We want a waiter robot for family restaurants: a friendly figure with a head, a body and two arms that holds one meal out in front and takes it from kitchen to table. We build for dealers, who install and service the robots on site. So a battery or a wheel drive has to come out with hand tools while the outer body stays on. Plan on 120 a year. We're a light fabrication shop with a paint room. Hard moulds are out at this volume, and nobody here can laminate.

The restaurants' serving trays are 446 x 292 mm at the rim and 46 mm high, and a full one weighs up to 5 kg. Hold it between 550 and 800 mm above the floor, so that a seated guest can reach it. Keep the robot within 750 mm wide, 950 mm long, 1,250 mm high and 60 kg, and let it turn on the spot in a 1.5 m aisle. It should do at least 0.6 m/s. The floors are hard tile, with door sills ramped at up to 3 degrees. Dealers lay a magnetic strip, 30 to 50 mm wide, with 125 kHz tags at the tables, and the robot follows that. It runs on 24 V like the rest of their kit, five hours on a charge at an average draw of 60 W.

Guests will be all round it. It must stop for people in its way, and the stop button has to halt it within 0.4 m from full speed. A 100 N shove at the back of the head mustn't tip it over. If it dies in the aisle, one waiter must be able to roll it aside. Soup will get spilled on it and the floor gets mopped, so keep the wet out of the electrics.

The designer's answer:

**What the brief turns into**

The meal sits far ahead of the wheels, so tipping rules the layout. The second case is the ramp: at the 60 kg limit plus 5 kg of food, the slope takes 65 × 9.81 × sin 3° = 33 N, rolling at 2% takes 13 N, and pulling away at 0.5 m/s² takes 33 N. That makes 79 N at the floor. The third is the shove: 100 N at the back of the crown, 1,077 mm up.

**Choices that shape the robot**

| Choice | Taken | Set aside | Why it loses |
|---|---|---|---|
| Drive | two driven wheels on the middle axle, four casters | one steered wheel, fixed axle 160 mm further back | the pan's corners would sweep 1.57 m; from the middle axle they sweep 1.28 m |
| Wheel mounting | each drive on a sprung arm | drives bolted to the plate | the casters stand 324 mm apart, so at the foot of a 3° ramp a rigid wheel hangs 4.2 mm in the air |
| Arms | fixed steel cores | geared shoulders | each would hold 13 N m all shift for a motion nobody asked for |
| Food | tray loose in a deep pan | tray on a flat plate | only friction would hold the tray in an emergency stop |
| Shells | vacuum-formed ABS | laminate, injection moulding | no laminators, no hard moulds |

A Gastronorm 1/1 pan, 530 x 325 x 55 mm, takes the tray with 2.5 mm to spare front and back. Its rim stands at 688 mm.

**Keeping it upright**

The 5 kg battery lies 125 mm behind the axle, and a 2.5 kg steel bar hangs 211 mm behind it. Seven PTFE glides catch a tilt: six stand 4 mm off the floor, and the one under the bar 6 mm. The front ones touch 231 mm ahead of the axle, as far out as the skirt covers them. Driving forward, the casters trail, and the front glides clear the foot of a 3° ramp: 73.5 × tan 3° = 3.85 mm. In reverse the casters swing round, and the ramp rises 97.5 × tan 3° = 5.1 mm under the rear glide, which would strike it if it stood at 4 mm like the rest.

**Drive, spring and brake**

Each wheel needs 79 / 2 × 0.075 = 3.0 N m. A 60 W, 24 V motor through a 30:1 right-angle gearhead gives 0.19 × 30 × 0.75 = 4.3 N m; I rate it at 4.2, with 8.4 at peak. At 100 rpm the 150 mm wheel runs at 0.79 m/s.

The arm swings 3.8° each way about a pin 120 mm ahead of the axle, which is 8 mm at the wheel. The spring, of 2.3 N/mm, is pressed 19 mm and gives 44 N. With the module's own weight I estimate 97 N on each tyre, so the ramp start needs a grip of about 0.4.

The axle runs in two 6002 bearings in its own housing, so the gearhead carries no wheel load. The outer bearing sees 97 × 64.5 / 33 = 190 N, a small part of its rating.

Spring-applied brakes on the motors fall when power goes: 2 × 0.1 × 30 / 0.075 = 80 N. From the wheels' full speed, a 65 kg robot going down a ramp would take 65 × 0.785² / (2 × (80 − 33)) = 0.43 m to stop, so the controller caps the speed at 0.65 m/s. It then stops in 65 × 0.65² / (2 × (80 − 33)) = 0.29 m down a ramp, and in 65 × 0.65² / (2 × 80) = 0.17 m on the level. A twist-lock knob on the back lifts both brakes through Bowden cables, so a dead robot rolls.

**Arms that hold a level pan**

Pan and food weigh about 6.5 kg, 420 mm ahead of the shoulder: 13.4 N m an arm. A 25 x 25 x 2 tube sees about 11 MPa. Position matters more than strength, since 0.1° at the shoulder is 0.7 mm at the pan. So the shoulder and arm flanges are faced and drilled after welding, and two dowels in each joint face set the height. Shims between hands and pan take up the width.

**Neck, head and spills**

The shove puts 100 × 0.224 = 22 N m into the 30 x 2.5 neck post at its weld, or 16 MPa. A 3 mm steel foot on the post carries both head shells.

Under the collar's bore the deck is whole and welded tight to the post. A foam ring, squeezed from 4.5 to 3.2 mm, joins it to the collar, so soup runs off over the collar and down the outside. The head's crown has no air slots: they would let soup in close behind the eye board, and two eyes at 0.16 A from 5 V give off only 2 × 0.16 × 5 = 1.6 W. Guards over the tyres catch most of the mop water that they throw up.

**Seeing the strip and the guests**

A 16-point Hall bar hangs 26 mm above the floor on an aluminium bracket, with the tag reader behind it. An ultrasonic ranger looks out of the belly at 333 mm, two infrared rangers look ahead from under the pan's front corners, and the pan's front edge is a contact strip.

**Pieces, materials and processes at 120 a year**

| Pieces | Material | Process | What it asks of the shape |
|---|---|---|---|
| Decks | S235, 3 to 6 mm | laser, tapped in a jig | flat, all threads from one side |
| Swing arms | S355, 4 mm | laser, bend, weld | 8 mm inside radius at the spring's shelf |
| Upper frame, arm cores | S235 tube and plate | saw, laser, weld | 2 mm of stock on flanges that are faced |
| Pillars, skid legs, spring posts | 11SMnPb30 | turned | round bar, a thread at each end |
| Axles, pivot pins | C45 | turned; axles keyed | bearing seats cut in one set-up |
| Arm skins, covers | DC01, 1.2 mm | laser, bend | single curves only |
| Skirt, torso, head, hatches | ABS | vacuum-formed, routed, painted | taper, one open side, thick seats faced to size |
| Visor | acrylic | vacuum-formed | follows the head |
| Wrists, hands | resin | printed, painted | hollow and open |
| Tabs, holders, spring seats | PA12 | nylon powder printing | wall curves built in |

Motors with brakes and encoders, gearheads, wheels, casters, the pan, sensors, drivers and battery are bought.

**Power and leads**

The 25.6 V, 20 Ah pack holds 512 Wh; five hours at 60 W take 300. Two relays in series cut motors and brakes, and each contact of the stop button drops one. The motors' leads stay in the base, with slack at the swing arms. The upper torso's leads part at two unlike plugs behind a service door, and each arm's lead runs inside its core.

**Building and servicing it**

The bottom plate gets casters, glides and sensors, then pillars and the wired middle deck. The drive modules go in from below. Top deck, skirt, lower torso, upper frame and upper torso follow, then arms, pan and head. Then the battery drawer goes in through the rear hatch, on two thumb screws. Four screws and a guide bolt free a drive module downward once its leads and brake cable are off. The shells stay on, but the robot has to be raised, so dealers need a stand that can't tip, which has still to be designed.

**Check against the brief**

| Target | Verdict |
|---|---|
| Tray, 5 kg, 550 to 800 mm up | met: pan floor at 634, rim at 688 mm |
| 750 x 950 x 1,250 mm | met: 643 x 838 x 1,095 mm |
| 60 kg | not shown: 47 kg budgeted; the pieces may add up nearer 53, and the longer base comes on top. To be added up with it, and weighed |
| Turn in 1.5 m | met: 1.28 m |
| 0.6 m/s | met: 0.65 m/s, as capped |
| Follow strip and tags | to be tested at the sensors' height |
| 3° ramps | forwards to be tested, as the front glides clear the foot by only 0.15 mm; in reverse to be tested too, as the rear glide clears it by 6 − 5.1 = 0.9 mm. Grip on wet tile to be tested |
| 24 V, 5 h | met: the pack would allow 102 W |
| 60 W average | to be tested |
| Stop in 0.4 m | met on level, dry tile: 0.17 m, plus 0.07 m for each 0.1 s that relays and brakes take to fall, for which (0.4 − 0.17) / 0.65 leaves 0.35 s; down a ramp it is 0.29 m, plus the same; wet, or down a ramp, to be tested |
| 100 N shove | missed if a front glide is blocked: (461 × 0.231 − 49 × 0.189) / 1.077 = 90 N tips it loaded. Free to roll, to be tested |
| Stop for people | to be tested; nothing senses a foot or bag on the floor, which is a miss: a low sensor must see them from beyond the stopping distance. Its kind, its place in the longer skirt and the width it covers have to be worked out. Nor does anything look back when it reverses or sideways when it turns, a miss that calls for sensors there too |
| Roll aside when dead | to be tested; I expect about 30 N |
| Spills and mopping | missed at the shoulders and the waist: the torso has an open 3 mm gap round each sleeve, and its 2 mm waist seam has no band or foam behind it for 20° at the back. Soup running down the torso gets in at both, so soft seals must close them. The rest to be tested, also at the 0.4 mm seam that runs over the head |
| Service with the body on | battery: met; wheel drive: to be tested, as its brake cable has to be unhooked deep between the decks |
| 120 a year, no hard moulds or laminating | met: the shells are vacuum-formed, for which soft moulds do at this volume; the other made pieces are cut, bent, turned or printed |

The shove and the ramp pull against each other: lower glides would catch a tilt sooner but strike the ramp, and ones further out would show under the skirt's hem. About 275 N on the pan's front rim also tips the robot, so nobody may hang on it. Children will, so the front casters and glides must move out under the pan, and the skirt with them. How far has to be worked out for the shove, the ramp and a child's weight, counting the 3° lean before the glides touch, which the 90 and 275 N leave out.

The longer base, the shoulder and waist seals and the sensors for floor, back and sides aren't in the model that follows yet. Please hold its release until all are in.

design.py (build123d, millimetres) builds the pieces and their assembly, and ends with product, the parts list, where each made piece names the folder of its shop programs. Its other words: bodies: what moves as one, the first standing still; joins: how the copies of a body hold; joints: a tree, each at 0 in the pose drawn; stops: copies that meet at the end of a range; couples: gears, screws, belts and cables; rolls: how it runs on the floor; springs: their two ends; cables: drawn only; order: each copy with the way it comes from, and how far; show: about six seconds of the product at work; along: threaded on before the wire is fixed; carries: the load of its use; yearly: how many are made in a year; spec: the ratings, loads, sizes and flows of such a product; drives: what moves each axis; tools: tool points with their payload. Part 1 of 5:

FILE: design.py
"""Tray-carrying waiter robot. It faces -y; its left side is +x."""

import math
from functools import cache

from build123d import *


# ---------------------------------------------------------------- sizes

SIDES = (1, -1)  # left, right
CLEAR = {2.2: 2.4, 2.9: 3.4, 3: 3.4, 4: 4.5, 5: 5.5, 6: 6.6, 8: 9}  # ISO 273 clearance holes
PILOT = {2.2: 1.7, 2.9: 2.3}  # pilot holes for tapping screws
BOND = 0.1  # glue line
PAINT = 0.12  # filler and paint under a screw head on a formed shell
LEAD = 0.5  # lead-in chamfer

SHELL = 3.2
SKIRT_Z0, SKIRT_Z1 = 25, 248
SKIRT_R, SKIRT_DRAFT, SKIRT_CROWN, SKIRT_ROLL = 254, 11, 31, 6  # radius at the hem; what taper, crown and the roll into the waist take off it
FENDER_R, FENDER_DRAFT, FENDER_CROWN = 266, 7, 53
FENDER_FROM, FENDER_TO, FENDER_BLEND = -24, 42, 22  # degrees behind the axle
WAIST_BORE = 344
HATCH_W, HATCH_H, HATCH_R, HATCH_Z, HATCH_GAP = 346, 160, 72, 133, 0.8
HATCH_SCREW_X, HATCH_SCREW_RISE = 122, 69
TAB_W, TAB_IN, TAB_OUT, TAB_T, TAB_BOSS, TAB_DEEP = 22, 8, 28, 3.5, 9, 9
UPPER_TAB_IN = 5  # the upper hatch tabs end at their boss, so that the battery's strap passes under them

# Torso and collar
TORSO_R0, TORSO_R1, TORSO_EDGE, SEAM_Z, SEAM_GAP = 206, 213, 7, 520, 2
COLLAR_Y, COLLAR_Z, COLLAR_LEAN, COLLAR_D, COLLAR_T, COLLAR_BORE = -3, 862, 17, 324, 2, 100
COLLAR_PCD, COLLAR_SCREWS = 272, 8
NECK_R, NECK_DRAFT, NECK_H, NECK_EDGE, NECK_BLEND, TORSO_MOUTH = 160, 0.7, 20, 6, 8, 230
CHEST_TAPER = 12  # what the straight taper takes off the radius; the shoulders take the rest
PANEL_Z0, PANEL_LEAN = 523, 9.5  # the flat for the controls on the back
SCREEN_UP, BUTTON_UP, MIC_UP, RETURN_UP, BUTTON_X = 243, 138, 92, 40, 48  # along that flat; the return sensor lies clear of a hand on the other controls
SCREEN_CUT, SCREEN_HOLES = (156, 92), (60, 55)
BUTTON_HOLE, RETURN_HOLE, MIC_HOLE, SOCKET_HOLE, SOCKET_TURN = 22.5, 18.5, 10, 16.5, -25  # IEC 60947-5-1 buttons, M18 sensor, GX16 socket and M16 pull knob
DOOR_W, DOOR_H, DOOR_R, DOOR_Z, DOOR_SCREW_TURN, DOOR_SCREW_RISE = 220, 156, 20, 346, 29, 45  # service door in the back
BAND_T, BAND_H, BAND_Z, BAND_GAP = 2, 38, 501, 20  # from its lower edge; it is open by this angle at the back
BAND_SPACER, WAIST_FOAM, WAIST_FOAM_Z = (4, 18), (6, 9), 523  # thickness and height; the spacer gives the upper torso its play, the foam takes it up
SONAR_Z, SONAR_PITCH, SONAR_CAN, SONAR_LONG, SONAR_HOLE = 333, 26, 16, 12, 16.5
SONAR_HOLDER, SONAR_SCREWS = (30, 56), [(8, 20.5), (-8, -20.5)]
SPEAKER_Z, SPEAKER_Y, SPEAKER_HOLDER, SPEAKER_BORE, SPEAKER_SCREW, GRILLE_HOLE, GRILLE_PITCH = 464, 193, 70, 58, 26.5, 5, 10

# Head
HEAD_Y, HEAD_Z, HEAD_A, HEAD_B, HEAD_WALL, HEAD_GAP, HEAD_SEAM = -30, 963, 139, 132, 2.7, 4, 0.4
VISOR_T, VISOR_X, VISOR_TIP, VISOR_TOP, VISOR_LOW, VISOR_NOSE = 2, 126, 11, 94, -33, 6
VISOR_LAP, VISOR_BOND, WINDOW_NOSE, VISOR_SCREW = 5, 0.2, 26, (120, 12)
LUG_ANGLES, LUG_L, LUG_W, LUG_T, LUG_R, LUG_SCREW = (-90, -35, 35, 90), 54, 18, 3, 134, 9
FOOT_T, FOOT_HUB, FOOT_TAIL, FOOT_TAIL_Y, NAPE_SCREW = 3, 76, 44, 46, -25
FOOT_TAB, FOOT_TAB_ENDS, FOOT_TAB_SAG, FOOT_STUB = 16, (10, 6), 0.45, 8  # a flat tab lies on its corners in the ball
CHIN_SCREW = (107, -70)
EYE_Y, EYE_Z, EYE_X, EYE_SIZE, EYE_DEEP = -96, 965, 38.5, 60.2, 9
EYE_HOLES = (30.5, 37)  # a screw at each corner of each eye
BOARD_T, BOARD_R, BOARD_HOLE, EYE_BOARD, EYE_STANDOFF = 1.6, 3, 3.2, (150, 84), 12
EYE_BRACKET_T, EYE_BRACKET_FOOT, EYE_WINDOW, EYE_FOOT_SCREW = 1.5, 28, (112, 56), (34, -56)

# Arms
SHOULDER_Z, SHOULDER_R, SLEEVE_D, RING_D, RING_T, RING_HOLE = 720, 46, 84, 86, 5, 3.6
ARM_X0, ARM_X1, ARM_TAPER, SKIN_T, SKIN_LIP = 248, 320, 1.9, 1.2, 0.5
ARM_X, UPPER_ARM, UPPER_DIP, FORE_DIP = 280, 128, 13.5, 3
CUFF, CUFF_HALF, CREASE, KINK, CREASE_R = 120, 31, -3, 40, 3  # along and across the forearm
CORE, CORE_WALL, CORE_R, CORE_START, CORE_END = 25, 2, 4, 34, 312
ARM_FLANGE_T, ARM_FLANGE_D, ARM_FLANGE_TAIL, ARM_FLANGE_W = 6, 64, 80, 37
SHOULDER_PCD, DOWEL, DOWEL_L, DOWEL_IN, DOWEL_SLIP, COVER_PCD = 48, 5, 12, 7, 0.03, 74  # two dowels in each face set the arm's height
SLEEVE_BORE, SPIGOT_D, SPIGOT_L = 20, 28, 4
SLEEVE_GAP = 3  # round the sleeve in the torso's hole; it takes up the scatter of the welded frame and the formed shell
COVER_GAP, LIP_W, LIP_H, LIP_RELIEF, SKIN_SCREW_X = 0.3, 10, 14, 1.5, 256
WRIST_PLUG, WRIST_BLEND, CUFF_D, CUFF_L, WRIST_D, WRIST_END, WRIST_SCREW = 13, 13, 44, 5, 41, 212, (113.5, 20)
WRIST_FACE = 57  # the flat, round face that the square end blends into
WRIST_WALL, HAND_WALL, HAND_BOSS = 2, 2.6, 15
HAND_X, HAND_RIDGE, HAND_WIDEST, HAND_EDGE = 256, 701, -416, 2
HAND_ROWS = [(-70, 14, 22, 12), (-64, 26, 44, 21), (-53, 39, 67, 30), (-38, 48, 86, 37), (-22, 54, 96, 42), (-11, 57, 99, 44), (-4, 58, 100, 45), (1, 57, 99, 44), (4, 53, 95, 41), (6, 47, 89, 36), (7, 40, 82, 30)]  # from the ridge: z, out, back, ahead
THUMB_ROWS = [(5, 42, 48, 28), (8.5, 38, 44, 25), (11, 32, 38, 20)]
DIMPLE_ROWS = [(8.5, 17, 20, 8), (10, 22, 26, 12), (12, 26, 31, 15)]

# Pan: Gastronorm 1/1, 55 deep
PAN_W, PAN_L, PAN_DEEP, PAN_T, PAN_Y, PAN_Z = 530, 325, 55, 0.8, -420, 688
PAN_RIM, PAN_CORNER, PAN_RIM_CORNER, PAN_FILLET = 14, 38, 12, 10
PAN_SCREW_Y, PAN_SCREW_Z = (-365, -427), 675
PAN_HOLE, PAN_WASHER, PAN_SHIM, SHIMS, RIM_PLAY = 5, (9, 4.3, 0.8), (84, 18, 1), 2, (3, 2)  # 0 to 4 shims a side; the rim's play beside and above it
PAN_SLEEVE_D, PAN_SLEEVE_PROUD = 10, 0.2  # the screws clamp metal only
EDGING_END, EDGING_LAP, EDGING_T, EDGING_H = -466, 4, 1.5, 7
RANGER_AT, RANGER, RANGER_PITCH, RANGER_HOLE_Y = (238.5, -575.5), (31, 20, 10.8), 25.4, 7  # its inner hole; the usual miniature case, with holes an inch apart
RANGER_DROP, RANGER_FENCE, RANGER_PLAY = 5, (2.5, 6), 0.15  # its holder
DISH_SENSOR_X, DISH_SENSOR_UP, DISH_SENSOR, DISH_SENSOR_SCREW, DISH_SENSOR_EYE = 150, 20, (14, 44, 12), 16, 8  # on the back wall, facing the tray
RIVET_NUT, RIVET_HEAD, RIVET_SUNK = (6, 4, 10), 7, 0.1  # M4 with the small countersunk head
TRAY, TRAY_CUT, TRAY_FLARE, TRAY_T = (446, 292, 46), (36, 56), 24, 2
BOWL_AT, BOWL_D, BOWL_H = (84, -466), 116, 80

# Decks
PLATE_Z, PLATE_T, PLATE_D = 70, 6, 470
MID_Z, MID_D, TOP_Z, TOP_D, DECK_T, TOP_T = 200, 424, 300, 320, 3, 4  # the top deck takes the moment of pan and head
PILLAR_D, REAR_PILLAR, UPPER_PILLAR, PILLAR_THREAD = 16, (160, 104), (122, 70), 16  # the front lower pillars stand over the pivots
WELL_X, WELL_Y0, WELL_Y1, WHEEL_WELL_X, WHEEL_WELL_Y = 55, -52, 62, 163, 80
MOTOR_WINDOW, MOTOR_WINDOW_IN, WELL_R = (80, 96), 2, 6  # the window's middle lies inboard of the motor, which leans that way under the wheel's load
PLATE_GROMMET, MID_GROMMET, TOP_GROMMET, PACK_GROMMET = (0, -69, 20), (0, 16, 44), (0, 28, 44), (-126, 146, 20)  # x, y, hole
NOTCH_W, NOTCH_Y = 140, 58  # in the top deck, over the fuses
SKIRT_BRACKETS, BRACKET_T, BRACKET_W, BRACKET_WEB, BRACKET_LEG, BRACKET_HOLE = 6, 4, 20, 175, 21, 13
REAR_CASTER, FRONT_CASTER = (136, 146), (92, -178)  # as far out as they can swivel in the skirt; the front pair further ahead, against the pan's overhang
CASTER_HOLE, CASTER_PLATE, CASTER_D, CASTER_W, CASTER_TRAIL = 19, (52, 3), 50, 20, 20
FRONT_SKID, SIDE_SKID, SKID_GAP = (30, 219), (193, 114), 4  # anti-tip skids, as far out as the hem covers them; they clear the foot of a 3 degree ramp
GLIDE_D, GLIDE_T, GLIDE_EDGE, GLIDE_STUD = 30, 6, 2.5, 12
WEIGHT_L, WEIGHT_W, WEIGHT_Y, WEIGHT_SCREW, WEIGHT_GRIP, WEIGHT_SINK, WEIGHT_GAP = 140, 40, 211, 50, 25, 11, 6  # against the pan's overhang; it is the rear skid too, and clears the ramp's foot in reverse
GUARD_T, GUARD_W, GUARD_Y, GUARD_H, GUARD_FOOT = 1.5, 38, 84, 90, 22
HANGER_T, HANGER_W, HANGER_Y, HANGER_DROP, HANGER_FOOT, HANGER_SCREW, HANGER_WINDOW = 2, 80, (-116, 26), 22, 22, 26, (30, 22)
GUIDE_BAR_Y, GUIDE_BAR, READER_Y, READER = -96, (180, 22, 22), -18, (70, 70, 18)
BATTERY, BATTERY_Y, BOX_T, BOX_WALL, BOX_BACK, BOX_PLAY = (220, 110, 108), 125, 1.5, 80, 130, 1
BOX_RUNNER, BOX_TAIL, BOX_SCREW = 134, (34, 22), (85, 70)
HANDLE_Z, HANDLE_PITCH, HANDLE_D, HANDLE_H, HANDLE_THREAD = 36, 96, 10, 35, 10
TRACK_T, TRACK_OUT, TRACK_END, TRACK_PLAY, TRACK_STOP, TRACK_MOUTH, TRACK_LAP, TRACK_SCREW = 3, 149, 184, 0.3, (14, 8), (4, 10), 6, (141.5, (88, 166))  # the drawer's guides
PACK_SOCKET, PACK_FLANGE, XT60, XT60_PITCH, XT60_WAY = (-40, 95), (28, 13, 3), (15.7, 8.2), 7.2, 4.2  # x and height on the pack's back
STRAP_W, STRAP_FOOT, STRAP_STUD_X, STUD_L, PAD, PAD_FITTED, PAD_Z = 36, 14.5, 121, 10, (120, 32, 5), 3.5, 61

# Drive modules
TRACK, WHEEL_D, WHEEL_W, WHEEL_RIM, WHEEL_HUB = 380, 150, 40, 120, 30
PIVOT_Y, PIVOT_Z, SWING = -120, 36, 3.8  # 8 mm each way at the wheel; the pivot lies low, so that thrust changes the tyre's load by only 0.3 of itself
ARM_PLATE_X, ARM_PLATE_T, NOSE_R, FACE_PCD, FACE_PILOT, PILOT_DEEP, PILOT_PLAY = 124, 4, 16, 70, 40, 3, 0.2
ARM_NECK, SHELF_Z, SHELF_W, SHELF_X, SHELF_SLOT = (-40, 60), 126, 40, 166, (10, 26)  # the slot's ends clear the guide bolt with the bump stop squeezed
SHELF_R = 8  # inside the shelf's bend: S355 plate cracks when it is bent tighter
PIVOT_TUBE_D, PIVOT_TUBE_L, PIVOT_TUBE_IN, BUSH_D, BUSH_L, BUSH_FLANGE, PIN_D, PIN_HEAD = 22, 46, 3, 14, 14, (19, 2), 10, (15, 3)
SUPPORT_L, SUPPORT_PLAY, SUPPORT_SCREW, SUPPORT_NOSE, SUPPORT_STRAIGHT, SUPPORT_PILOT = 56, 0.8, (9, 19), (9, 14), 16, 13.5
GEARHEAD, GEARHEAD_NECK, PLANET_RATIO, BEVEL_RATIO = 60, 48, 10, 3  # the neck holds the planetary stage
MOTOR_D, MOTOR_L, MOTOR_FLANGE, BRAKE, ENCODER = 56, 60, 6, (50, 32), (44, 20)
LEVER_UP, LEVER_ARM, LEVER_BAND, LEVER_GAP, LEVER_PIN, BOWDEN_D, RELEASE_PULL = 10, 32, (2, 8), 1.5, 4, 3, 6  # the brakes' hand release
BEARING_BORE, BEARING_D, BEARING_W = 15, 32, 9  # 6002
HOUSING_L, HOUSING_D, HOUSING_FLANGE, HOUSING_LIP = 45, 44, (84, 8), (28, 3)
STUB_D, STUB_L, AXLE_COLLAR, SPACER_D = 12, 33, (19, 3), 20
WHEEL_KEY, STUB_KEY = (5, 20, 3), (4, 20, 2.5)  # DIN 6885 A: width, length, depth in the shaft
SPRING_AT, SPRING_D, SPRING_WIRE, SPRING_COILS, SPRING_FREE = (149, 35), 33, 2.5, 6, 93  # 44 N, which with the module's own weight puts 97 N on the tyre; 20 N at full droop
SPRING_PLAY, SEAT_H, SEAT_SLOT, SEAT_SCREW, SEAT_SINK, POST_SPIGOT, POST_CONE = 0.6, 10, (9, 23), 9, (6, 3.5), 7, 10  # a spigot in each end of the spring
GUIDE_D, GUIDE_L, GUIDE_HEAD, GUIDE_THREAD, POST_L, BUFFER_D, BUFFER_L = 8, 50, (13, 5.5), 11, 38.4, 14, 15  # ISO 7379

# Electrics
DRIVER, DRIVER_AT, DRIVER_SCREW = (60, 96, 26), (34, -125), 43  # under the middle deck, behind the front hatch
DRIVER_PLUGS, DRIVER_PLUG_H = {"supply": (-14, -28, 22), "motor": (14, -28, 22), "brake": (-20, -12, 10), "encoder": (-2, -12, 16), "control": (19, -12, 16)}, 10  # x, y, width
RAIL_Y, RAIL_L, RAIL_SCREW = 90, 220, 102  # IEC 60715 top hat, 35 x 7.5
TERMINALS = ("minus 1", "minus 2", "minus 3", "pack", "fused", "switched 1", "switched 2", "charge", "motor", "brake")  # jumpers join those of one name
TERMINAL_W, CLAMP_Y, CLAMP_D = 5.2, (-27, -9, 9, 27), 3.8  # four clamps in each, one wire in a clamp
RAIL_PARTS = {"Terminal block": (len(TERMINALS) * TERMINAL_W, 72, 42), "Main fuse": (18, 78, 58), "Logic fuse": (8, 60, 46), "Charge fuse": (8, 60, 46),  # width, length, height
              "Breaker": (18, 80, 66), "Relay": (28, 76, 60), "Precharge resistor": (12, 56, 46)}
RAIL_START, RAIL_ROW = -80, ("Terminal block-1", "Main fuse-1", "Logic fuse-1", "Charge fuse-1", "Breaker-1", "Relay-1", "Relay-2", "Precharge resistor-1")
PANEL_SOCKET, STOP_SOCKET, ARM_SOCKET = (22, 11, 26), (28, 8, 26), (10, 10, 24)  # the loom's break points; of the torso's two, one is thicker and one wider, so that neither enters the other
PANEL_SOCKET_Z, PLUG_L, PLUG_NOSE, PLUG_GRIP = 366, 16, 8, 0.04
LATCH_W, LATCH_T, LATCH_BARB, LATCH_AT, LATCH_RAMP, LATCH_PLAY = 4, 1, 0.7, 4, 2.5, 0.1
SHOULDER_SOCKET_AT, PAN_SOCKET_Y, PANEL_CLIP = 32, -494, (30, 75)
CLIP, CLIP_WALL, CLIP_HEIGHTS = (22.4, 12, 8), 1.2, (425, 585)
MAIN_BOARD, MAIN_BOARD_Y, MAIN_HOLES, MAIN_STANDOFF, STANDOFF_D = (130, 100), -48, (60, 45), 12, 4.2
CONVERTER, CONVERTER_X, CONVERTER_SCREW = (38, 78, 22), 129, 33
VOICE, VOICE_Y, VOICE_SCREW = (44, 84, 16), -124, 36

# Upper frame
POST, POST_WALL, POST_R, POST_AT = 20, 1.5, 2, (90, 70)
FRAME_FOOT, FRAME_FOOT_SCREWS = (30, 176, 4), (-40, 40)  # a straight driver reaches them through the collar deck's side windows
CLINCH_NUT, CLINCH_SHANK = (11, 4), (8.7, 0.9)  # M6
GUSSET, CROSS_D, CROSS_WALL, CROSS_HOLE = (144, 70, 3), 32, 2.5, 16
FLANGE_X, FLANGE_T, FLANGE_D = 182, 10, 68
COLLAR_DECK_D, COLLAR_DECK_T, COLLAR_DECK_WINDOWS = 292, 4, [(0, 88, 100, 44), (0, -88, 100, 44), (92, 0, 50, 104), (-92, 0, 50, 104)]
NECK_D, NECK_WALL, NECK_Z0, NECK_Z1, NECK_FLANGE, NECK_PCD, NECK_SPIGOT = 30, 2.5, 828, 886, (76, 6), 60, 2
NECK_GASKET, EYE_LEAD, NECK_BEAD = (120, 104, 4.5), 4, 1.3
WELD_PLAY, FACING_STOCK = 0.3, 2  # shoulder and arm flanges are faced after welding

# ---------------------------------------------------------------- sizes that follow

PLATE_TOP, MID_TOP, TOP_TOP, AXLE_Z = PLATE_Z + PLATE_T, MID_Z + DECK_T, TOP_Z + TOP_T, WHEEL_D / 2
WHEEL_X = TRACK / 2 - WHEEL_W / 2
SKID_L = PLATE_Z - SKID_GAP - GLIDE_T
WEIGHT_H = PLATE_Z - WEIGHT_GAP - GLIDE_T
SEAT_D = SPRING_D - 2 * SPRING_WIRE - SPRING_PLAY
HOUSING_X = ARM_PLATE_X - PILOT_DEEP
MOTOR_X, MOTOR_Z = ARM_PLATE_X - GEARHEAD / 2, AXLE_Z + GEARHEAD / 2 + GEARHEAD_NECK
PIVOT_X = ARM_PLATE_X - PIVOT_TUBE_IN + PIVOT_TUBE_L / 2
SUPPORT_W = PIVOT_TUBE_L + 2 * BUSH_FLANGE[1] + SUPPORT_PLAY + 2 * ARM_PLATE_T
OUTER_BEARING = HOUSING_L - HOUSING_LIP[1] - BEARING_W
AXLE_X = HOUSING_X - AXLE_COLLAR[1] - STUB_L
AXLE_L = WHEEL_X + WHEEL_HUB - 1 - AXLE_X
STUB_KEY_AT, WHEEL_KEY_AT = STUB_L / 2, WHEEL_X + WHEEL_HUB / 2 - AXLE_X
BOX_HALF = BATTERY[0] / 2 + BOX_PLAY + BOX_T
BOX_INSIDE = BATTERY[1] / 2 + PAD_FITTED
STRAP_H = BATTERY[2] + PAD_FITTED + BOX_T
FRAME_Z = TOP_TOP + FRAME_FOOT[2]
NECK_L = NECK_Z1 - NECK_FLANGE[1] + NECK_SPIGOT - NECK_Z0
CORE_X = ARM_X - CORE / 2
SLEEVE_L = CORE_X - ARM_FLANGE_T - FLANGE_X
SLEEVE_SHOULDER = ARM_X0 - RING_T - FLANGE_X
PAN_FLOOR = PAN_Z - PAN_DEEP + PAN_T
PAN_WALL_X = PAN_W / 2 - PAN_RIM
PAN_SLEEVE_X = PAN_WALL_X + PAN_T + SHIMS * PAN_SHIM[2]
EYE_BOARD_Y = EYE_Y + EYE_DEEP
EYE_BRACKET_Y = EYE_BOARD_Y + BOARD_T + EYE_STANDOFF  # its back

UP, DOWN, AHEAD, BACK = (0, 0, 1), (0, 0, -1), (0, -1, 0), (0, 1, 0)
STANDING = (Align.CENTER, Align.CENTER, Align.MIN)
CUT = Mode.SUBTRACT


def sin(degrees):
    return math.sin(math.radians(degrees))


def cos(degrees):
    return math.cos(math.radians(degrees))


def tan(degrees):
    return math.tan(math.radians(degrees))


COLLAR_PLANE = Plane((0, COLLAR_Y, COLLAR_Z), (1, 0, 0), (0, -sin(COLLAR_LEAN), cos(COLLAR_LEAN)))
TORSO_TOP = COLLAR_PLANE.offset(-COLLAR_T)
DECK_UNDERSIDE = TORSO_TOP.offset(-SHELL - COLLAR_DECK_T)
PANEL_PLANE = Plane((0, TORSO_R1, PANEL_Z0), (-1, 0, 0), (0, cos(PANEL_LEAN), sin(PANEL_LEAN)))
HEAD_CENTRE = Vector(0, HEAD_Y, HEAD_Z)
HEAD_BASE = Plane(COLLAR_PLANE.offset(HEAD_GAP).origin - HEAD_CENTRE, (1, 0, 0), COLLAR_PLANE.z_dir)
UPPER_WAY, FORE_WAY = Vector(0, -cos(UPPER_DIP), -sin(UPPER_DIP)), Vector(0, -cos(FORE_DIP), -sin(FORE_DIP))
SHOULDER = Vector(0, 0, SHOULDER_Z)
ELBOW = SHOULDER + UPPER_WAY * UPPER_ARM
FOREARM = Plane(ELBOW, (1, 0, 0), FORE_WAY)  # z runs to the hand, y is up
MITRE = (UPPER_DIP - FORE_DIP) / 2


# ---------------------------------------------------------------- patterns and features

def quad(x, y):
    return [(x, y), (-x, y), (-x, -y), (x, -y)]


def ring_of(pcd, count, first=0):
    return [(pcd / 2 * cos(first + k * 360 / count), pcd / 2 * sin(first + k * 360 / count)) for k in range(count)]


def around(centres, pattern):
    return [(x + u, y + v) for x, y in centres for u, v in pattern]


def seat(point, up=UP, across=None):
    """The place of a part whose z points along up."""
    return Location(Plane(origin=point, x_dir=across, z_dir=up))


def axial(side, x, y=0, z=AXLE_Z):
    """A place on a cross axis: z points outward, x up."""
    return seat((side * x, y, z), (side, 0, 0), UP)


def holes(points, d):
    with Locations(*points):
        Circle(d / 2, mode=CUT)


def rod(d, z0, z1, at=((0, 0),), mode=Mode.ADD):
    with Locations(*[(x, y, z0) for x, y in at]):
        Cylinder(d / 2, z1 - z0, align=STANDING, mode=mode)


def block(w, l, z0, z1, at=((0, 0),), r=0, mode=Mode.ADD):
    with BuildSketch(Plane.XY.offset(z0)) as plan:
        with Locations(*at):
            RectangleRounded(w, l, r) if r else Rectangle(w, l)
    extrude(plan.sketch, z1 - z0, mode=mode)


def bore(places, d, deep, above=1):
    """Holes that go down from each place."""
    with Locations(*[place * Pos(0, 0, -deep) for place in places]):
        Cylinder(d / 2, deep + above, align=STANDING, mode=CUT)


def outline(points, plane=Plane.XY, r=0):
    with BuildSketch(plane) as shape:
        Polygon(*points, align=None)
        if r:
            fillet(shape.vertices(), r)
    return shape.sketch


def stepped(steps, inside=False, z=0, lead=LEAD):
    """The line (radius, z) of a shaft or bore with steps (diameter, to z), chamfered at its free edges."""
    way, line = (1 if inside else -1), []
    for k, (d, to) in enumerate(steps):
        first = k == 0 or way * (steps[k - 1][0] - d) > 2 * lead
        last = k == len(steps) - 1 or way * (steps[k + 1][0] - d) > 2 * lead
        ramp = k > 0 and abs(steps[k - 1][0] - d) < 0.2  # two fits on one size
        line += [(d / 2 + way * lead, z), (d / 2, z + lead)] if first else [(d / 2, z + ramp * 2 * lead)]
        line += [(d / 2, to - lead), (d / 2 + way * lead, to)] if last else [(d / 2, to)]
        z = to
    return line


def half_section(outside, inside=None):
    return outline(outside + (inside[::-1] if inside else [(0, outside[-1][1]), (0, outside[0][1])]), Plane.XZ)


def tapped(place, d, deep):
    """A blind thread under its place: countersink, thread and drilled end."""
    core, end = (d - PITCH[d]) / 2, deep + RUN_OUT * PITCH[d]
    with BuildPart() as tool:
        revolve(outline([(0, 0), (d / 2 + LEAD, 0), (d / 2, -LEAD), (d / 2, -deep), (core, -deep), (core, -end), (0, -end - core / tan(59))], Plane.XZ), Axis.Z)
    add(place * tool.part, mode=CUT)


def blind(place, d, deep):
    """A hole under its place that ends in the drill's point."""
    with BuildPart() as tool:
        revolve(outline([(0, 0), (d / 2, 0), (d / 2, -deep), (0, -deep - d / 2 / tan(59))], Plane.XZ), Axis.Z)
    add(place * tool.part, mode=CUT)


def folded(points, t, plane=Plane.XZ, r=None):
    """The section of a strip bent along this middle line, with inside radii of r, or else of one thickness."""
    line, r = [Vector(*p) for p in points], r or t
    ways = [(b - a).normalized() for a, b in zip(line, line[1:])]
    pairs = list(zip([ways[0], *ways], [*ways, ways[-1]]))
    shifts = [Vector(-a.Y - b.Y, a.X + b.X) * (t / 2 / (1 + a.dot(b))) for a, b in pairs]
    with BuildSketch(plane) as section:
        Polygon(*[p + s for p, s in zip(line, shifts)], *[p - s for p, s in zip(line, shifts)][::-1], align=None)
        for p, s, (a, b) in list(zip(line, shifts, pairs))[1:-1]:
            inward = s if a.cross(b).Z > 0 else -s
            fillet(section.vertices().sort_by_distance(p + inward)[0], r)
            fillet(section.vertices().sort_by_distance(p - inward)[0], r + t)
    return section.sketch


def hat(half, high, foot, t):
    """A top-hat section that stands on z = 0; half and high are outside sizes."""
    x, z = half - t / 2, high - t / 2
    return folded([(-half - foot, t / 2), (-x, t / 2), (-x, z), (x, z), (x, t / 2), (half + foot, t / 2)], t)


PITCH, RUN_OUT = {3: 0.5, 4: 0.7, 5: 0.8, 6: 1, 8: 1.25}, 3
FACE_HOLES, SHOULDER_HOLES, NECK_HOLES = ring_of(FACE_PCD, 4, 45), ring_of(SHOULDER_PCD, 4, 45), ring_of(NECK_PCD, 4, 45)
COLLAR_HOLES, COVER_HOLES, DOWELS = ring_of(COLLAR_PCD, COLLAR_SCREWS), ring_of(COVER_PCD, 2, 90), ring_of(SHOULDER_PCD, 2)
CASTER_AT = [(s * x, y) for x, y in (REAR_CASTER, FRONT_CASTER) for s in SIDES]
CASTER_SCREWS = around(CASTER_AT, quad(CASTER_HOLE, CASTER_HOLE))
SKIDS = quad(*FRONT_SKID)[2:] + quad(*SIDE_SKID)
WEIGHT_HOLES = [(s * WEIGHT_SCREW, 0) for s in SIDES]
WEIGHT_SCREWS, GLIDES = around([(0, WEIGHT_Y)], WEIGHT_HOLES), [*SKIDS, (0, WEIGHT_Y)]
PIVOTS = [(s * PIVOT_X, PIVOT_Y) for s in SIDES]
LOWER_PILLARS = PIVOTS + [(s * REAR_PILLAR[0], REAR_PILLAR[1]) for s in SIDES]
SUPPORT_SCREWS = around(PIVOTS, quad(*SUPPORT_SCREW))
GUARD_SCREWS = quad(TRACK / 2, GUARD_Y + GUARD_FOOT / 2 + 1)
HANGER_MID, HANGER_HALF = sum(HANGER_Y) / 2, (HANGER_Y[1] - HANGER_Y[0]) / 2
HANGER_SCREWS = around([(0, HANGER_MID)], quad(HANGER_SCREW, HANGER_HALF + HANGER_FOOT / 2 + 1))
SENSOR_SCREWS = [(s * HANGER_SCREW, y) for y in (GUIDE_BAR_Y, READER_Y) for s in SIDES]
BOX_SCREWS, STRAP_STUDS = [(s * BOX_SCREW[0], BOX_SCREW[1]) for s in SIDES], [(s * STRAP_STUD_X, 0) for s in SIDES]
HANDLE_SCREWS, HANDLE_SEAT = [(s * HANDLE_PITCH / 2, 0) for s in SIDES], seat((0, BOX_INSIDE + BOX_T, HANDLE_Z), BACK, (1, 0, 0))
TRACK_SCREWS = [(s * TRACK_SCREW[0], y) for s in SIDES for y in TRACK_SCREW[1]]
SPRING_POSTS = [(s * SPRING_AT[0], SPRING_AT[1]) for s in SIDES]
SEAT_HOLES = [(s * SEAT_SCREW, 0) for s in SIDES]
DRIVER_SCREWS = [(s * DRIVER_AT[0], DRIVER_AT[1] + k * DRIVER_SCREW) for s in SIDES for k in SIDES]
RAIL_SCREWS = [(s * RAIL_SCREW, RAIL_Y) for s in SIDES]
BRACKET_FEET, WAIST_SCREWS = ring_of(2 * (BRACKET_WEB - BRACKET_HOLE), SKIRT_BRACKETS), ring_of(2 * (BRACKET_WEB + BRACKET_HOLE), SKIRT_BRACKETS)
BOARD_POSTS = around([(0, MAIN_BOARD_Y)], quad(*MAIN_HOLES))
CONVERTER_SCREWS = quad(CONVERTER_X, CONVERTER_SCREW)
VOICE_SCREWS = [(s * VOICE_SCREW, VOICE_Y) for s in SIDES]
FRAME_SCREWS = [(s * POST_AT[0], y) for s in SIDES for y in FRAME_FOOT_SCREWS]
GRILLE = [(0, 0), *ring_of(2 * GRILLE_PITCH, 6), *ring_of(4 * GRILLE_PITCH, 12)]
EYE_SCREWS = around([(s * EYE_X, 0) for s in SIDES], quad(*EYE_HOLES))
EYE_FOOT_SCREWS = [(s * EYE_FOOT_SCREW[0], EYE_FOOT_SCREW[1]) for s in SIDES]
DISH_SENSOR_SCREWS = [(0, s * DISH_SENSOR_SCREW) for s in SIDES]
DISH_SEAT = seat((DISH_SENSOR_X, PAN_Y + PAN_L / 2 - PAN_RIM, PAN_FLOOR + DISH_SENSOR_UP), AHEAD, UP)
RANGERS = [(s * RANGER_AT[0], RANGER_AT[1]) for s in SIDES]


# ---------------------------------------------------------------- skirt and hatches

def skirt_radius(z, turn=-90, inset=0.0):
    """The bell with a fender on each side, at this height and bearing, inset below its skin."""
    def skin(z, turn):
        u, behind = (z - SKIRT_Z0) / (SKIRT_Z1 - SKIRT_Z0), math.degrees(math.asin(sin(turn)))
        bell = SKIRT_R - SKIRT_DRAFT * u - SKIRT_CROWN * u ** 3 - SKIRT_ROLL * u ** 16
        fender = FENDER_R - FENDER_DRAFT * u - FENDER_CROWN * u ** 7
        share = min(max(min(behind - FENDER_FROM, FENDER_TO - behind) / FENDER_BLEND, 0), 1)
        return bell + (fender - bell) * (1 - cos(180 * share)) / 2
    r = skin(z, turn)
    rise, swell = skin(z + inset + 0.5, turn) - skin(z + inset - 0.5, turn), (skin(z, turn + 0.5) - skin(z, turn - 0.5)) / math.radians(r)
    return r - inset * math.hypot(1, rise, swell)


@cache
def skirt_body(inset, low=SKIRT_Z0):
    levels = [low + (SKIRT_Z1 - inset - low) * (1 - (1 - k / 22) ** 1.5) for k in range(23)]
    rings = [[Vector(cos(t), sin(t)) * skirt_radius(z, t, inset) + Vector(0, 0, z) for t in range(0, 360, 4)] for z in levels]
    with BuildPart() as body:
        loft([Face(Wire([Edge.make_spline(ring, periodic=True, parameters=list(range(len(ring) + 1)))])) for ring in rings])
    return body.part


@cache
def bell_body(inset):
    """The skirt's front, where it is round."""
    levels = [SKIRT_Z0 + (SKIRT_Z1 - SKIRT_Z0) * k / 20 for k in range(21)]
    with BuildPart() as body:
        with BuildSketch(Plane.XZ):
            with BuildLine():
                side = Spline(*[(skirt_radius(z, inset=inset), z) for z in levels])
                Polyline(side @ 1, (0, SKIRT_Z1), (0, SKIRT_Z0), side @ 0)
            make_face()
        revolve(axis=Axis.Z)
    return body.part


def bell_seat(z):
    """On the skirt's front line: z is square to the skin, y points up it."""
    return seat((0, -skirt_radius(z), z), (0, -1, skirt_radius(z - 0.5) - skirt_radius(z + 0.5)), (1, 0, 0))


def hatch_turns(row):
    turn = math.degrees(math.asin(HATCH_SCREW_X / skirt_radius(HATCH_Z + row * HATCH_SCREW_RISE)))
    return [Rot(0, 0, k * turn) for k in (-1, 0, 1)]


HATCH_SEATS = [turn * bell_seat(HATCH_Z + row * HATCH_SCREW_RISE) for row in SIDES for turn in hatch_turns(row)]


def hatch_outline(gap=0.0):
    with BuildSketch(Plane.XZ) as shape:
        with Locations((0, HATCH_Z)):
            RectangleRounded(HATCH_W + 2 * gap, HATCH_H + 2 * gap, HATCH_R + gap)
    return shape.sketch


@cache
def make_skirt():
    with BuildPart() as skirt:
        add(skirt_body(0))
        add(skirt_body(SHELL, SKIRT_Z0 - 10), mode=CUT)
        extrude(hatch_outline(HATCH_GAP), 2 * SKIRT_R, both=True, mode=CUT)  # the rear opening lets the battery out
        rod(WAIST_BORE, SKIRT_Z1 - 2 * SHELL, SKIRT_Z1 + 1, mode=CUT)
        rod(CLEAR[5], SKIRT_Z1 - 2 * SHELL, SKIRT_Z1 + 1, WAIST_SCREWS, CUT)
    return skirt.part


@cache
def make_hatch():
    with BuildPart() as hatch:
        extrude(hatch_outline(), 2 * SKIRT_R)
        add(skirt_body(0), mode=Mode.INTERSECT)
        add(skirt_body(SHELL, SKIRT_Z0 - 10), mode=CUT)
        bore(HATCH_SEATS, CLEAR[2.9], 2 * SHELL)
    return hatch.part


def hatch_tab(row, reach):
    """Bonded behind the skirt's edge; it takes one hatch screw"""
    place = bell_seat(HATCH_Z + row * HATCH_SCREW_RISE)
    with BuildPart() as tab:
        with BuildSketch(Plane(place)):
            with Locations((0, row * (TAB_OUT - reach) / 2)):
                RectangleRounded(TAB_W, reach + TAB_OUT, 4)
        extrude(amount=-2 * TAB_DEEP)
        add(bell_body(SHELL + BOND + TAB_T), mode=CUT)
        with Locations(place * Pos(0, 0, -SHELL - TAB_DEEP)):
            Cylinder(TAB_BOSS / 2, TAB_DEEP + 1, align=STANDING)
        add(bell_body(SHELL + BOND), mode=Mode.INTERSECT)
        bore([place], PILOT[2.9], 2 * TAB_DEEP)
    return tab.part


@cache
def make_upper_hatch_tab():
    return hatch_tab(1, UPPER_TAB_IN)


@cache
def make_lower_hatch_tab():
    return hatch_tab(-1, TAB_IN)


# ---------------------------------------------------------------- torso

def belly_radius(z):
    return TORSO_R0 + (TORSO_R1 - TORSO_R0) * (z - SKIRT_Z1) / (SEAM_Z - SKIRT_Z1)


@cache
def belly_body(inset, top=SEAM_Z):
    floor = SKIRT_Z1 + inset
    with BuildPart() as body:
        with BuildSketch(Plane.XZ) as section:
            Polygon((0, floor), (belly_radius(floor) - inset, floor), (belly_radius(top) - inset, top), (0, top), align=None)
            fillet(section.vertices().group_by(Axis.Y)[0].sort_by(Axis.X)[-1], TORSO_EDGE - inset)
        revolve(axis=Axis.Z)
    return body.part


SONAR_PLANE = Plane((0, SONAR_LONG - round(belly_radius(SONAR_Z)), SONAR_Z), (1, 0, 0), AHEAD)  # the face of its board
SONAR_CANS = [(0, s * SONAR_PITCH / 2) for s in SIDES]
SPEAKER_PLANE = Plane((0, SPEAKER_Y, SPEAKER_Z), (-1, 0, 0), BACK)


def belly_seat(turn, z):
    """On the lower torso, so many degrees round from its back."""
    return Rot(0, 0, turn) * seat((0, belly_radius(z), z), (0, SEAM_Z - SKIRT_Z1, TORSO_R0 - TORSO_R1), (1, 0, 0))


SOCKET_SEAT, RELEASE_SEAT = [belly_seat(s * SOCKET_TURN, SPEAKER_Z) for s in SIDES]
DOOR_SEATS = [belly_seat(-s * DOOR_SCREW_TURN, DOOR_Z + row * DOOR_SCREW_RISE) * Rot(0, 0, 90 - 90 * s) for s in SIDES for row in SIDES]  # x points off the door


def door_outline(gap=0.0):
    with BuildSketch(Plane.XZ) as shape:
        with Locations((0, DOOR_Z)):
            RectangleRounded(DOOR_W + 2 * gap, DOOR_H + 2 * gap, DOOR_R + gap)
    return shape.sketch


@cache
def make_service_door():
    """Behind it lie the fuses, the breaker, the main board and the converters"""
    with BuildPart() as door:
        extrude(door_outline(), 2 * TORSO_R1, dir=BACK)
        add(belly_body(0), mode=Mode.INTERSECT)
        add(belly_body(SHELL, SEAM_Z + 10), mode=CUT)
        bore(DOOR_SEATS, CLEAR[2.9], 2 * SHELL)
    return door.part


@cache
def make_door_tab():
    """Bonded behind the edge of the door's opening; it takes one screw"""
    r = belly_radius(DOOR_Z)
    with BuildPart() as tab:
        block(TAB_IN + TAB_OUT, TAB_W, -2 * TAB_DEEP, 0, [((TAB_OUT - TAB_IN) / 2, 0)], 4)
        with Locations(Pos(0, 0, -r) * Rot(90, 0, 0)):
            Cylinder(r - SHELL - BOND - TAB_T, 2 * TAB_W, mode=CUT)
        rod(TAB_BOSS, -SHELL - TAB_DEEP, 0)
        with Locations(Pos(0, 0, -r) * Rot(90, 0, 0)):
            Cylinder(r - SHELL - BOND, 2 * TAB_W, mode=Mode.INTERSECT)
        bore([Location()], PILOT[2.9], 2 * TAB_DEEP)
    return tab.part


@cache
def make_lower_torso():
    with BuildPart() as torso:
        add(belly_body(0))
        add(belly_body(SHELL, SEAM_Z + 10), mode=CUT)
        rod(WAIST_BORE, SKIRT_Z1 - 1, SKIRT_Z1 + 2 * SHELL, mode=CUT)
        rod(CLEAR[5], SKIRT_Z1 - 1, SKIRT_Z1 + 2 * SHELL, WAIST_SCREWS, CUT)
        with BuildSketch(SONAR_PLANE):
            with Locations(*SONAR_CANS):
                Circle(SONAR_HOLE / 2)
        extrude(amount=2 * SONAR_LONG, mode=CUT)
        with BuildSketch(SPEAKER_PLANE):
            with Locations(*GRILLE):
                Circle(GRILLE_HOLE / 2)
        extrude(amount=SPEAKER_HOLDER, mode=CUT)
        bore([SOCKET_SEAT, RELEASE_SEAT], SOCKET_HOLE, 2 * SHELL)
        extrude(door_outline(HATCH_GAP), 2 * TORSO_R1, dir=BACK, mode=CUT)
    return torso.part


def holder(plane, size, bores, bore_d, screws, screw_d):
    """A block that is bonded inside the lower torso and gives a part a flat seat"""
    with BuildPart() as body:
        with BuildSketch(plane):
            RectangleRounded(*size, 4)
            holes(bores, bore_d)
            holes(screws, PILOT[screw_d])
        extrude(amount=30)
        add(belly_body(SHELL + BOND), mode=Mode.INTERSECT)
    return body.part


@cache
def make_sonar_holder():
    return holder(SONAR_PLANE, SONAR_HOLDER, SONAR_CANS, SONAR_HOLE, SONAR_SCREWS, 2.2)


@cache
def make_speaker_holder():
    return holder(SPEAKER_PLANE, (SPEAKER_HOLDER, SPEAKER_HOLDER), [(0, 0)], SPEAKER_BORE, quad(SPEAKER_SCREW, SPEAKER_SCREW), 2.9)


SPACER_R = round(belly_radius(BAND_Z) - SHELL - BOND, 1)
BAND_R = SPACER_R - BAND_SPACER[0] - BOND


def open_ring(outside, t, high):
    with BuildPart() as strip:
        revolve(outline([(outside - t, 0), (outside, 0), (outside, high), (outside - t, high)], Plane.XZ), Axis.Z, 360 - BAND_GAP)
    return strip.part


@cache
def make_band_spacer():
    """Bonded into the rim of the lower torso"""
    return open_ring(SPACER_R, *BAND_SPACER)


@cache
def make_waist_band():
    """Bonded into the spacer. The upper torso drops over it with 4 mm all round, for the scatter of two formed shells and the welded frame"""
    return open_ring(BAND_R, BAND_T, BAND_H)


@cache
def make_waist_foam():
    """Stuck round the band and drawn uncompressed; it steadies the upper torso's rim and closes the seam"""
    return open_ring(BAND_R + WAIST_FOAM[0], *WAIST_FOAM)


def hoop(y, z, r, lean):
    return Face(Wire.make_circle(r, Plane((0, y, z), (1, 0, 0), (0, -sin(lean), cos(lean)))))

@cache
def chest_body(inset, below=0):
    """The barrel, which leans more and more up to the neck ring, with the flat on its back."""
    (_, top_y, top_z), low, shoulders = TORSO_TOP.origin, SEAM_Z + SEAM_GAP, TORSO_R1 - CHEST_TAPER - NECK_R
    high, sections = top_z - NECK_H - low, []
    for k in range(21):
        u = 1 - (1 + below / high) * (1 - k / 20) ** 1.2
        rising = max(u, 0) ** 1.5
        slope, lean = math.degrees(math.atan((CHEST_TAPER + 7 * shoulders * u ** 6) / high)), COLLAR_LEAN * rising ** 2 * (3 - 2 * rising)
        inward, sink = (inset, inset * tan(slope / 2)) if k == 20 else (inset * cos(slope), inset * sin(slope))
        sections.append((top_y * u ** 4 + sink * sin(lean), low + u * high - sink * cos(lean), TORSO_R1 - CHEST_TAPER * u - shoulders * u ** 7 - inward, lean))
    top = TORSO_TOP.offset(-inset)
    with BuildPart() as neck:
        loft([hoop(*sections[-1]), hoop(sections[-1][0], top.origin.Z + (sections[-1][0] - top.origin.Y) * tan(COLLAR_LEAN), NECK_R - NECK_DRAFT - inset, COLLAR_LEAN)], ruled=True)
        fillet(neck.faces().sort_by(Axis.Z)[-1].edges(), NECK_EDGE - inset)
    with BuildPart() as body:
        loft([hoop(*section) for section in sections])
        split(bisect_by=PANEL_PLANE.offset(-inset), keep=Keep.BOTTOM)
        add(neck.part)
        level = lambda edge: all(abs(TORSO_TOP.to_local_coords(edge @ (k / 4)).Z + NECK_H) < NECK_H / 4 for k in range(4))
        fillet(body.edges().filter_by(level), NECK_BLEND + inset)
    return body.part


def on_panel(x, up, out=0):
    return PANEL_PLANE.location * Pos(x, up, out)


BUTTON_SEATS, RETURN_SEAT, MIC_SEAT = [on_panel(s * BUTTON_X, BUTTON_UP) for s in SIDES], on_panel(0, RETURN_UP), on_panel(0, MIC_UP)
SCREEN_SEATS = [on_panel(x, SCREEN_UP + y) for x, y in quad(*SCREEN_HOLES)]
SLEEVE_HOLE, SCREEN_CORNER = SLEEVE_D + 2 * SLEEVE_GAP, 6


def screen_opening():
    with BuildSketch(Plane(on_panel(0, SCREEN_UP).position, (-1, 0, 0), BACK)) as shape:
        RectangleRounded(*SCREEN_CUT, SCREEN_CORNER)
    return shape.sketch


@cache
def make_upper_torso():
    with BuildPart() as torso:
        add(chest_body(0))
        add(chest_body(SHELL, 10), mode=CUT)
        rod(TORSO_MOUTH, SHOULDER_Z + NECK_R / 2, COLLAR_Z + NECK_R, [(0, TORSO_TOP.origin.Y)], CUT)
        with BuildSketch(TORSO_TOP):
            with Locations(*COLLAR_HOLES):
                Circle(CLEAR[5] / 2)
        extrude(amount=2 * SHELL, both=True, mode=CUT)
        with BuildSketch(Plane.YZ):
            with Locations((0, SHOULDER_Z)):
                Circle(SLEEVE_HOLE / 2)
        extrude(amount=ARM_X0, both=True, mode=CUT)
        extrude(screen_opening(), 5 * SHELL, both=True, mode=CUT)
        bore(SCREEN_SEATS, CLEAR[3], 2 * SHELL)
        bore(BUTTON_SEATS, BUTTON_HOLE, 2 * SHELL)
        bore([RETURN_SEAT], RETURN_HOLE, 2 * SHELL)
        bore([MIC_SEAT], MIC_HOLE, 2 * SHELL)
    return torso.part


@cache
def make_collar():
    with BuildPart() as collar:
        with BuildSketch():
            Circle(COLLAR_D / 2)
            holes([(0, 0)], COLLAR_BORE)
            holes(COLLAR_HOLES, CLEAR[4])
        extrude(amount=COLLAR_T)
    return collar.part


# ---------------------------------------------------------------- head, about its centre

@cache
def head_body(inset, half):
    """The front (half = -1) or back (1) of the ball, inset below its skin."""
    with BuildPart() as body:
        with BuildSketch(Plane.XZ):
            Ellipse(HEAD_A - inset, HEAD_B - inset)
            split(bisect_by=Plane.YZ, keep=Keep.TOP if half > 0 else Keep.BOTTOM)
        revolve(axis=Axis.Z, revolution_arc=180)
    return body.part


def head_seat(x, z, inset=0.0):
    """On the face, square to the skin."""
    a, b = HEAD_A - inset, HEAD_B - inset
    y = -a * math.sqrt(max(1 - (x / a) ** 2 - (z / b) ** 2, 0))
    return seat((x, y, z), (x / a ** 2, y / a ** 2, z / b ** 2))


def lug_seat(angle):
    """Inside the seam, so many degrees from the crown; x points back."""
    a, b = HEAD_A - HEAD_WALL - BOND, HEAD_B - HEAD_WALL - BOND
    return seat((a * sin(angle), 0, b * cos(angle)), (sin(angle) / a, 0, cos(angle) / b), BACK)


def onto_head(place):
    """The place, moved along its z to the head's skin."""
    p, way = [Vector(v.X / HEAD_A, v.Y / HEAD_A, v.Z / HEAD_B) for v in (place.position, Plane(place).z_dir)]
    return place * Pos(0, 0, (math.sqrt(p.dot(way) ** 2 - way.dot(way) * (p.dot(p) - 1)) - p.dot(way)) / way.dot(way))


VISOR_SEATS = [head_seat(s * VISOR_SCREW[0], VISOR_SCREW[1], -VISOR_BOND - VISOR_T) for s in SIDES]
LUG_HOLE = Pos(0, 0, -LUG_R) * Rot(0, LUG_SCREW, 0) * Pos(0, 0, LUG_R)
HEAD_SCREW_SEATS = [Pos(0, HEAD_SEAM, 0) * onto_head(Pos(0, -HEAD_SEAM, 0) * lug_seat(angle) * LUG_HOLE) for angle in LUG_ANGLES]
CHIN_SEATS, NAPE_SEAT = [head_seat(s * CHIN_SCREW[0], CHIN_SCREW[1]) for s in SIDES], Rot(0, 0, 180) * head_seat(0, NAPE_SCREW)
FOOT_SEATS = [*CHIN_SEATS, Pos(0, HEAD_SEAM, 0) * NAPE_SEAT]


def visor_outline(inset=0, nose=VISOR_NOSE):
    with BuildSketch(Plane.XZ) as shape:
        with BuildLine():
            for crown in (VISOR_TOP, VISOR_LOW):
                ThreePointArc((-VISOR_X, VISOR_TIP), (0, crown), (VISOR_X, VISOR_TIP))
        make_face()
        if inset:
            offset(amount=-inset, kind=Kind.INTERSECTION)
        fillet([v for v in shape.vertices() if abs(v.X) > VISOR_X / 2], nose)
    return shape.sketch


def head_half(half):
    with BuildPart() as shell:
        add(head_body(0, half))
        add(head_body(HEAD_WALL, half), mode=CUT)
        split(bisect_by=HEAD_BASE)
    return shell.part


@cache
def make_face_shell():
    with BuildPart() as shell:
        add(head_half(-1))
        extrude(visor_outline(VISOR_LAP, WINDOW_NOSE), 2 * HEAD_A, dir=AHEAD, mode=CUT)
        bore(VISOR_SEATS, CLEAR[3], VISOR_T + 2 * HEAD_WALL)
        bore(CHIN_SEATS, CLEAR[3], 2 * HEAD_WALL)
    return shell.part


@cache
def make_back_shell():
    with BuildPart() as shell:
        add(head_half(1))
        bore([Pos(0, -HEAD_SEAM, 0) * place for place in HEAD_SCREW_SEATS], CLEAR[2.9], 2 * HEAD_WALL)
        bore([NAPE_SEAT], CLEAR[3], 2 * HEAD_WALL)
    return shell.part


@cache
def make_visor():
    with BuildPart() as visor:
        add(head_body(-VISOR_BOND - VISOR_T, -1))
        add(head_body(-VISOR_BOND, -1), mode=CUT)
        extrude(visor_outline(), 2 * HEAD_A, dir=AHEAD, mode=Mode.INTERSECT)
        bore(VISOR_SEATS, CLEAR[3], 2 * VISOR_T)
    return visor.part


@cache
def make_head_lug():
    """Bonded across the seam inside the face; the back is screwed to it"""
    with BuildPart() as lug:
        block(LUG_L, LUG_W, -2 * TAB_DEEP, 1, r=4)
        with Locations(Pos(0, 0, -LUG_R) * Rot(90, 0, 0)):
            Sphere(LUG_R - LUG_T, mode=CUT)
        with Locations(LUG_HOLE * Pos(0, 0, -TAB_DEEP)):
            Cylinder(TAB_BOSS / 2, TAB_DEEP + 1, align=STANDING)
        with Locations(Pos(0, 0, -LUG_R) * Rot(90, 0, 0)):
            Sphere(LUG_R, mode=Mode.INTERSECT)
        bore([LUG_HOLE], PILOT[2.9], 2 * TAB_DEEP)
    return lug.part


FOOT_Z, FOOT_TABS = NECK_Z1 - HEAD_Z, [place * Pos(0, 0, -HEAD_WALL - FOOT_TAB_SAG) for place in FOOT_SEATS]


def foot_tab(place):
    """The upright plane through a tab, and in it the tab's middle under the screw and its way up."""
    plane = Plane((0, 0, 0), (place.position.X, place.position.Y, 0), (place.position.Y, -place.position.X, 0))
    face, middle = [plane.to_local_coords((place * Pos(0, 0, z)).position) for z in (0, -FOOT_T / 2)]
    return plane, middle, (face - middle).normalized().rotate(Axis.Z, 90)


@cache
def make_head_foot():
    """A plate on the neck flange; two tabs are screwed into the chin and a bent tail into the nape, so that it carries both shells"""
    t, z, neck, (below, above) = FOOT_T, FOOT_Z + FOOT_T / 2, (0, -HEAD_Y), FOOT_TAB_ENDS
    plane, middle, up = foot_tab(FOOT_TABS[2])
    root, knee = Vector(neck[1] + FOOT_TAIL_Y, z), middle - up * below
    with BuildPart() as tail:
        extrude(folded([(root.X - FOOT_STUB, z), root, knee, middle + up * above], t, plane), FOOT_TAIL / 2, both=True)
        slope, long = Plane(plane.from_local_coords(root), (1, 0, 0), (0, z - knee.Y, knee.X - root.X)), (knee - root).length
        half = [(FOOT_TAIL / 2, -long), (FOOT_TAIL / 2, t), (FOOT_TAB / 2, long - 2 * t), (FOOT_TAB / 2, 2 * long)]
        extrude(outline(half + [(-x, y) for x, y in half[::-1]], slope), long, both=True, mode=Mode.INTERSECT)
    with BuildPart() as foot:
        for place in FOOT_TABS[1::-1]:
            plane, middle, up = foot_tab(place)
            heel = middle - up * ((middle.Y - z) / up.Y)
            extrude(folded([(heel.X - 2 * FOOT_STUB, z), heel, middle + up * above], t, plane), FOOT_TAB / 2, both=True)
        half = [*[tuple(plane.from_local_coords((heel.X - FOOT_STUB, 0, s * FOOT_TAB / 2)))[:2] for s in SIDES], (FOOT_HUB / 2, neck[1] + FOOT_TAIL / 2), (FOOT_TAIL / 2, root.X - FOOT_STUB)]
        extrude(outline(half + [(-x, y) for x, y in half[::-1]], Plane.XY.offset(FOOT_Z)), t, dir=UP)
        add(tail.part)
        bore(FOOT_TABS, 3, 2 * t)
        for d, points in ((3, EYE_FOOT_SCREWS), (CLEAR[5], NECK_HOLES), (NECK_D - 2 * NECK_WALL, [(0, 0)])):
            rod(d, FOOT_Z, FOOT_Z + t, around([neck], points), CUT)
    return foot.part


# ---------------------------------------------------------------- arms: the left one, in place

def on_forearm(along, up, x=0):
    return FOREARM.from_local_coords((x, up, along))


def touch(point, way):
    """Where a line from the point touches the round of the shoulder."""
    reach = point - SHOULDER
    return SHOULDER + reach.normalized().rotate(Axis.X, way * math.degrees(math.acos(SHOULDER_R / reach.length))) * SHOULDER_R


ARM_CREASE, ARM_KINK = on_forearm(CREASE, CUFF_HALF), on_forearm(CREASE, -KINK)
ARM_TOP_END, ARM_LOW_END = on_forearm(CUFF, CUFF_HALF), on_forearm(CUFF, -CUFF_HALF)
ARM_TOP_START, ARM_LOW_START = touch(ARM_CREASE, -1), touch(ARM_KINK, 1)
ARM_OUTSIDE = Plane((ARM_X1, 0, 0), (sin(ARM_TAPER), cos(ARM_TAPER), 0), (cos(ARM_TAPER), -sin(ARM_TAPER), 0))


def skin_seat(a, b, share):
    """A screw's place on the skin between two corners, going round over the top: z out of the skin, x outward."""
    return seat(a + (b - a) * share + Vector(SKIN_SCREW_X, 0, 0), Vector(1, 0, 0).cross(b - a), (1, 0, 0))


CROWN_WAY = Vector(0, sin(20), cos(20))
SKIN_SEATS = [skin_seat(ARM_TOP_END, ARM_CREASE, 0.17), skin_seat(ARM_TOP_END, ARM_CREASE, 0.89), skin_seat(ARM_CREASE, ARM_TOP_START, 0.67),
              seat(SHOULDER + CROWN_WAY * SHOULDER_R + Vector(SKIN_SCREW_X, 0, 0), CROWN_WAY, (1, 0, 0)),
              skin_seat(ARM_LOW_START, ARM_KINK, 0.45), skin_seat(ARM_KINK, ARM_LOW_END, 0.7)]
LIP_SAGS = [0, 0, 0, 0.3, 0, 0]  # a flat lip under the round of the shoulder


def arm_side_view(inset=0.0, beyond=0):
    """The arm's outline in (y, z), inset all round but at the cuff."""
    top, low = [end + (end - corner).normalized() * CUFF for end, corner in ((ARM_TOP_END, ARM_CREASE), (ARM_LOW_END, ARM_KINK))]
    flat = lambda p: (p.Y, p.Z)
    with BuildSketch() as view:
        with BuildLine():
            Polyline(*map(flat, (ARM_TOP_START, ARM_CREASE, top, low, ARM_KINK, ARM_LOW_START)))
            ThreePointArc(flat(ARM_LOW_START), (SHOULDER_R, SHOULDER_Z), flat(ARM_TOP_START))
        make_face()
        fillet(view.vertices().sort_by_distance((*flat(ARM_CREASE), 0))[0], CREASE_R)
        fillet(view.vertices().sort_by_distance((*flat(ARM_KINK), 0))[0], CREASE_R + SKIN_T)
        if inset:
            offset(amount=-inset)
        split(bisect_by=Plane((*flat(on_forearm(CUFF + beyond, 0)), 0), z_dir=(*flat(FORE_WAY), 0)), keep=Keep.BOTTOM)
    return view.sketch


@cache
def make_left_arm_skin():
    with BuildPart() as skin:
        start = Plane.YZ.offset(ARM_X0 - SKIN_LIP)
        extrude(start * arm_side_view(), ARM_X1 - ARM_X0 + 5, dir=(1, 0, 0))
        extrude(start * arm_side_view(SKIN_T, 5), ARM_X1 - ARM_X0 + 5, dir=(1, 0, 0), mode=CUT)
        split(bisect_by=ARM_OUTSIDE.offset(-SKIN_T - BOND), keep=Keep.BOTTOM)
        bore(SKIN_SEATS, CLEAR[2.9], 2 * SKIN_T)
    return skin.part


ARM_SIDES = [Pos(s * ARM_X1, 0, 0) * Rot(0, 0, -s * ARM_TAPER) * Plane.YZ.offset(-s * SKIN_T / 2).location for s in SIDES]
WRIST_HOLES = [tuple(on_forearm(WRIST_SCREW[0], s * WRIST_SCREW[1]))[1:] for s in SIDES]  # y, z
INNER_WRIST_SEATS = [seat((ARM_X0, y, z), (-1, 0, 0)) for y, z in WRIST_HOLES]
OUTER_WRIST_SEATS = [ARM_SIDES[0] * Pos(y, z, SKIN_T / 2) for y, z in WRIST_HOLES]


@cache
def make_arm_side():
    with BuildPart() as side:
        extrude(arm_side_view(), SKIN_T / 2, both=True)
        rod(CLEAR[2.9], -SKIN_T, SKIN_T, WRIST_HOLES, CUT)
    return side.part
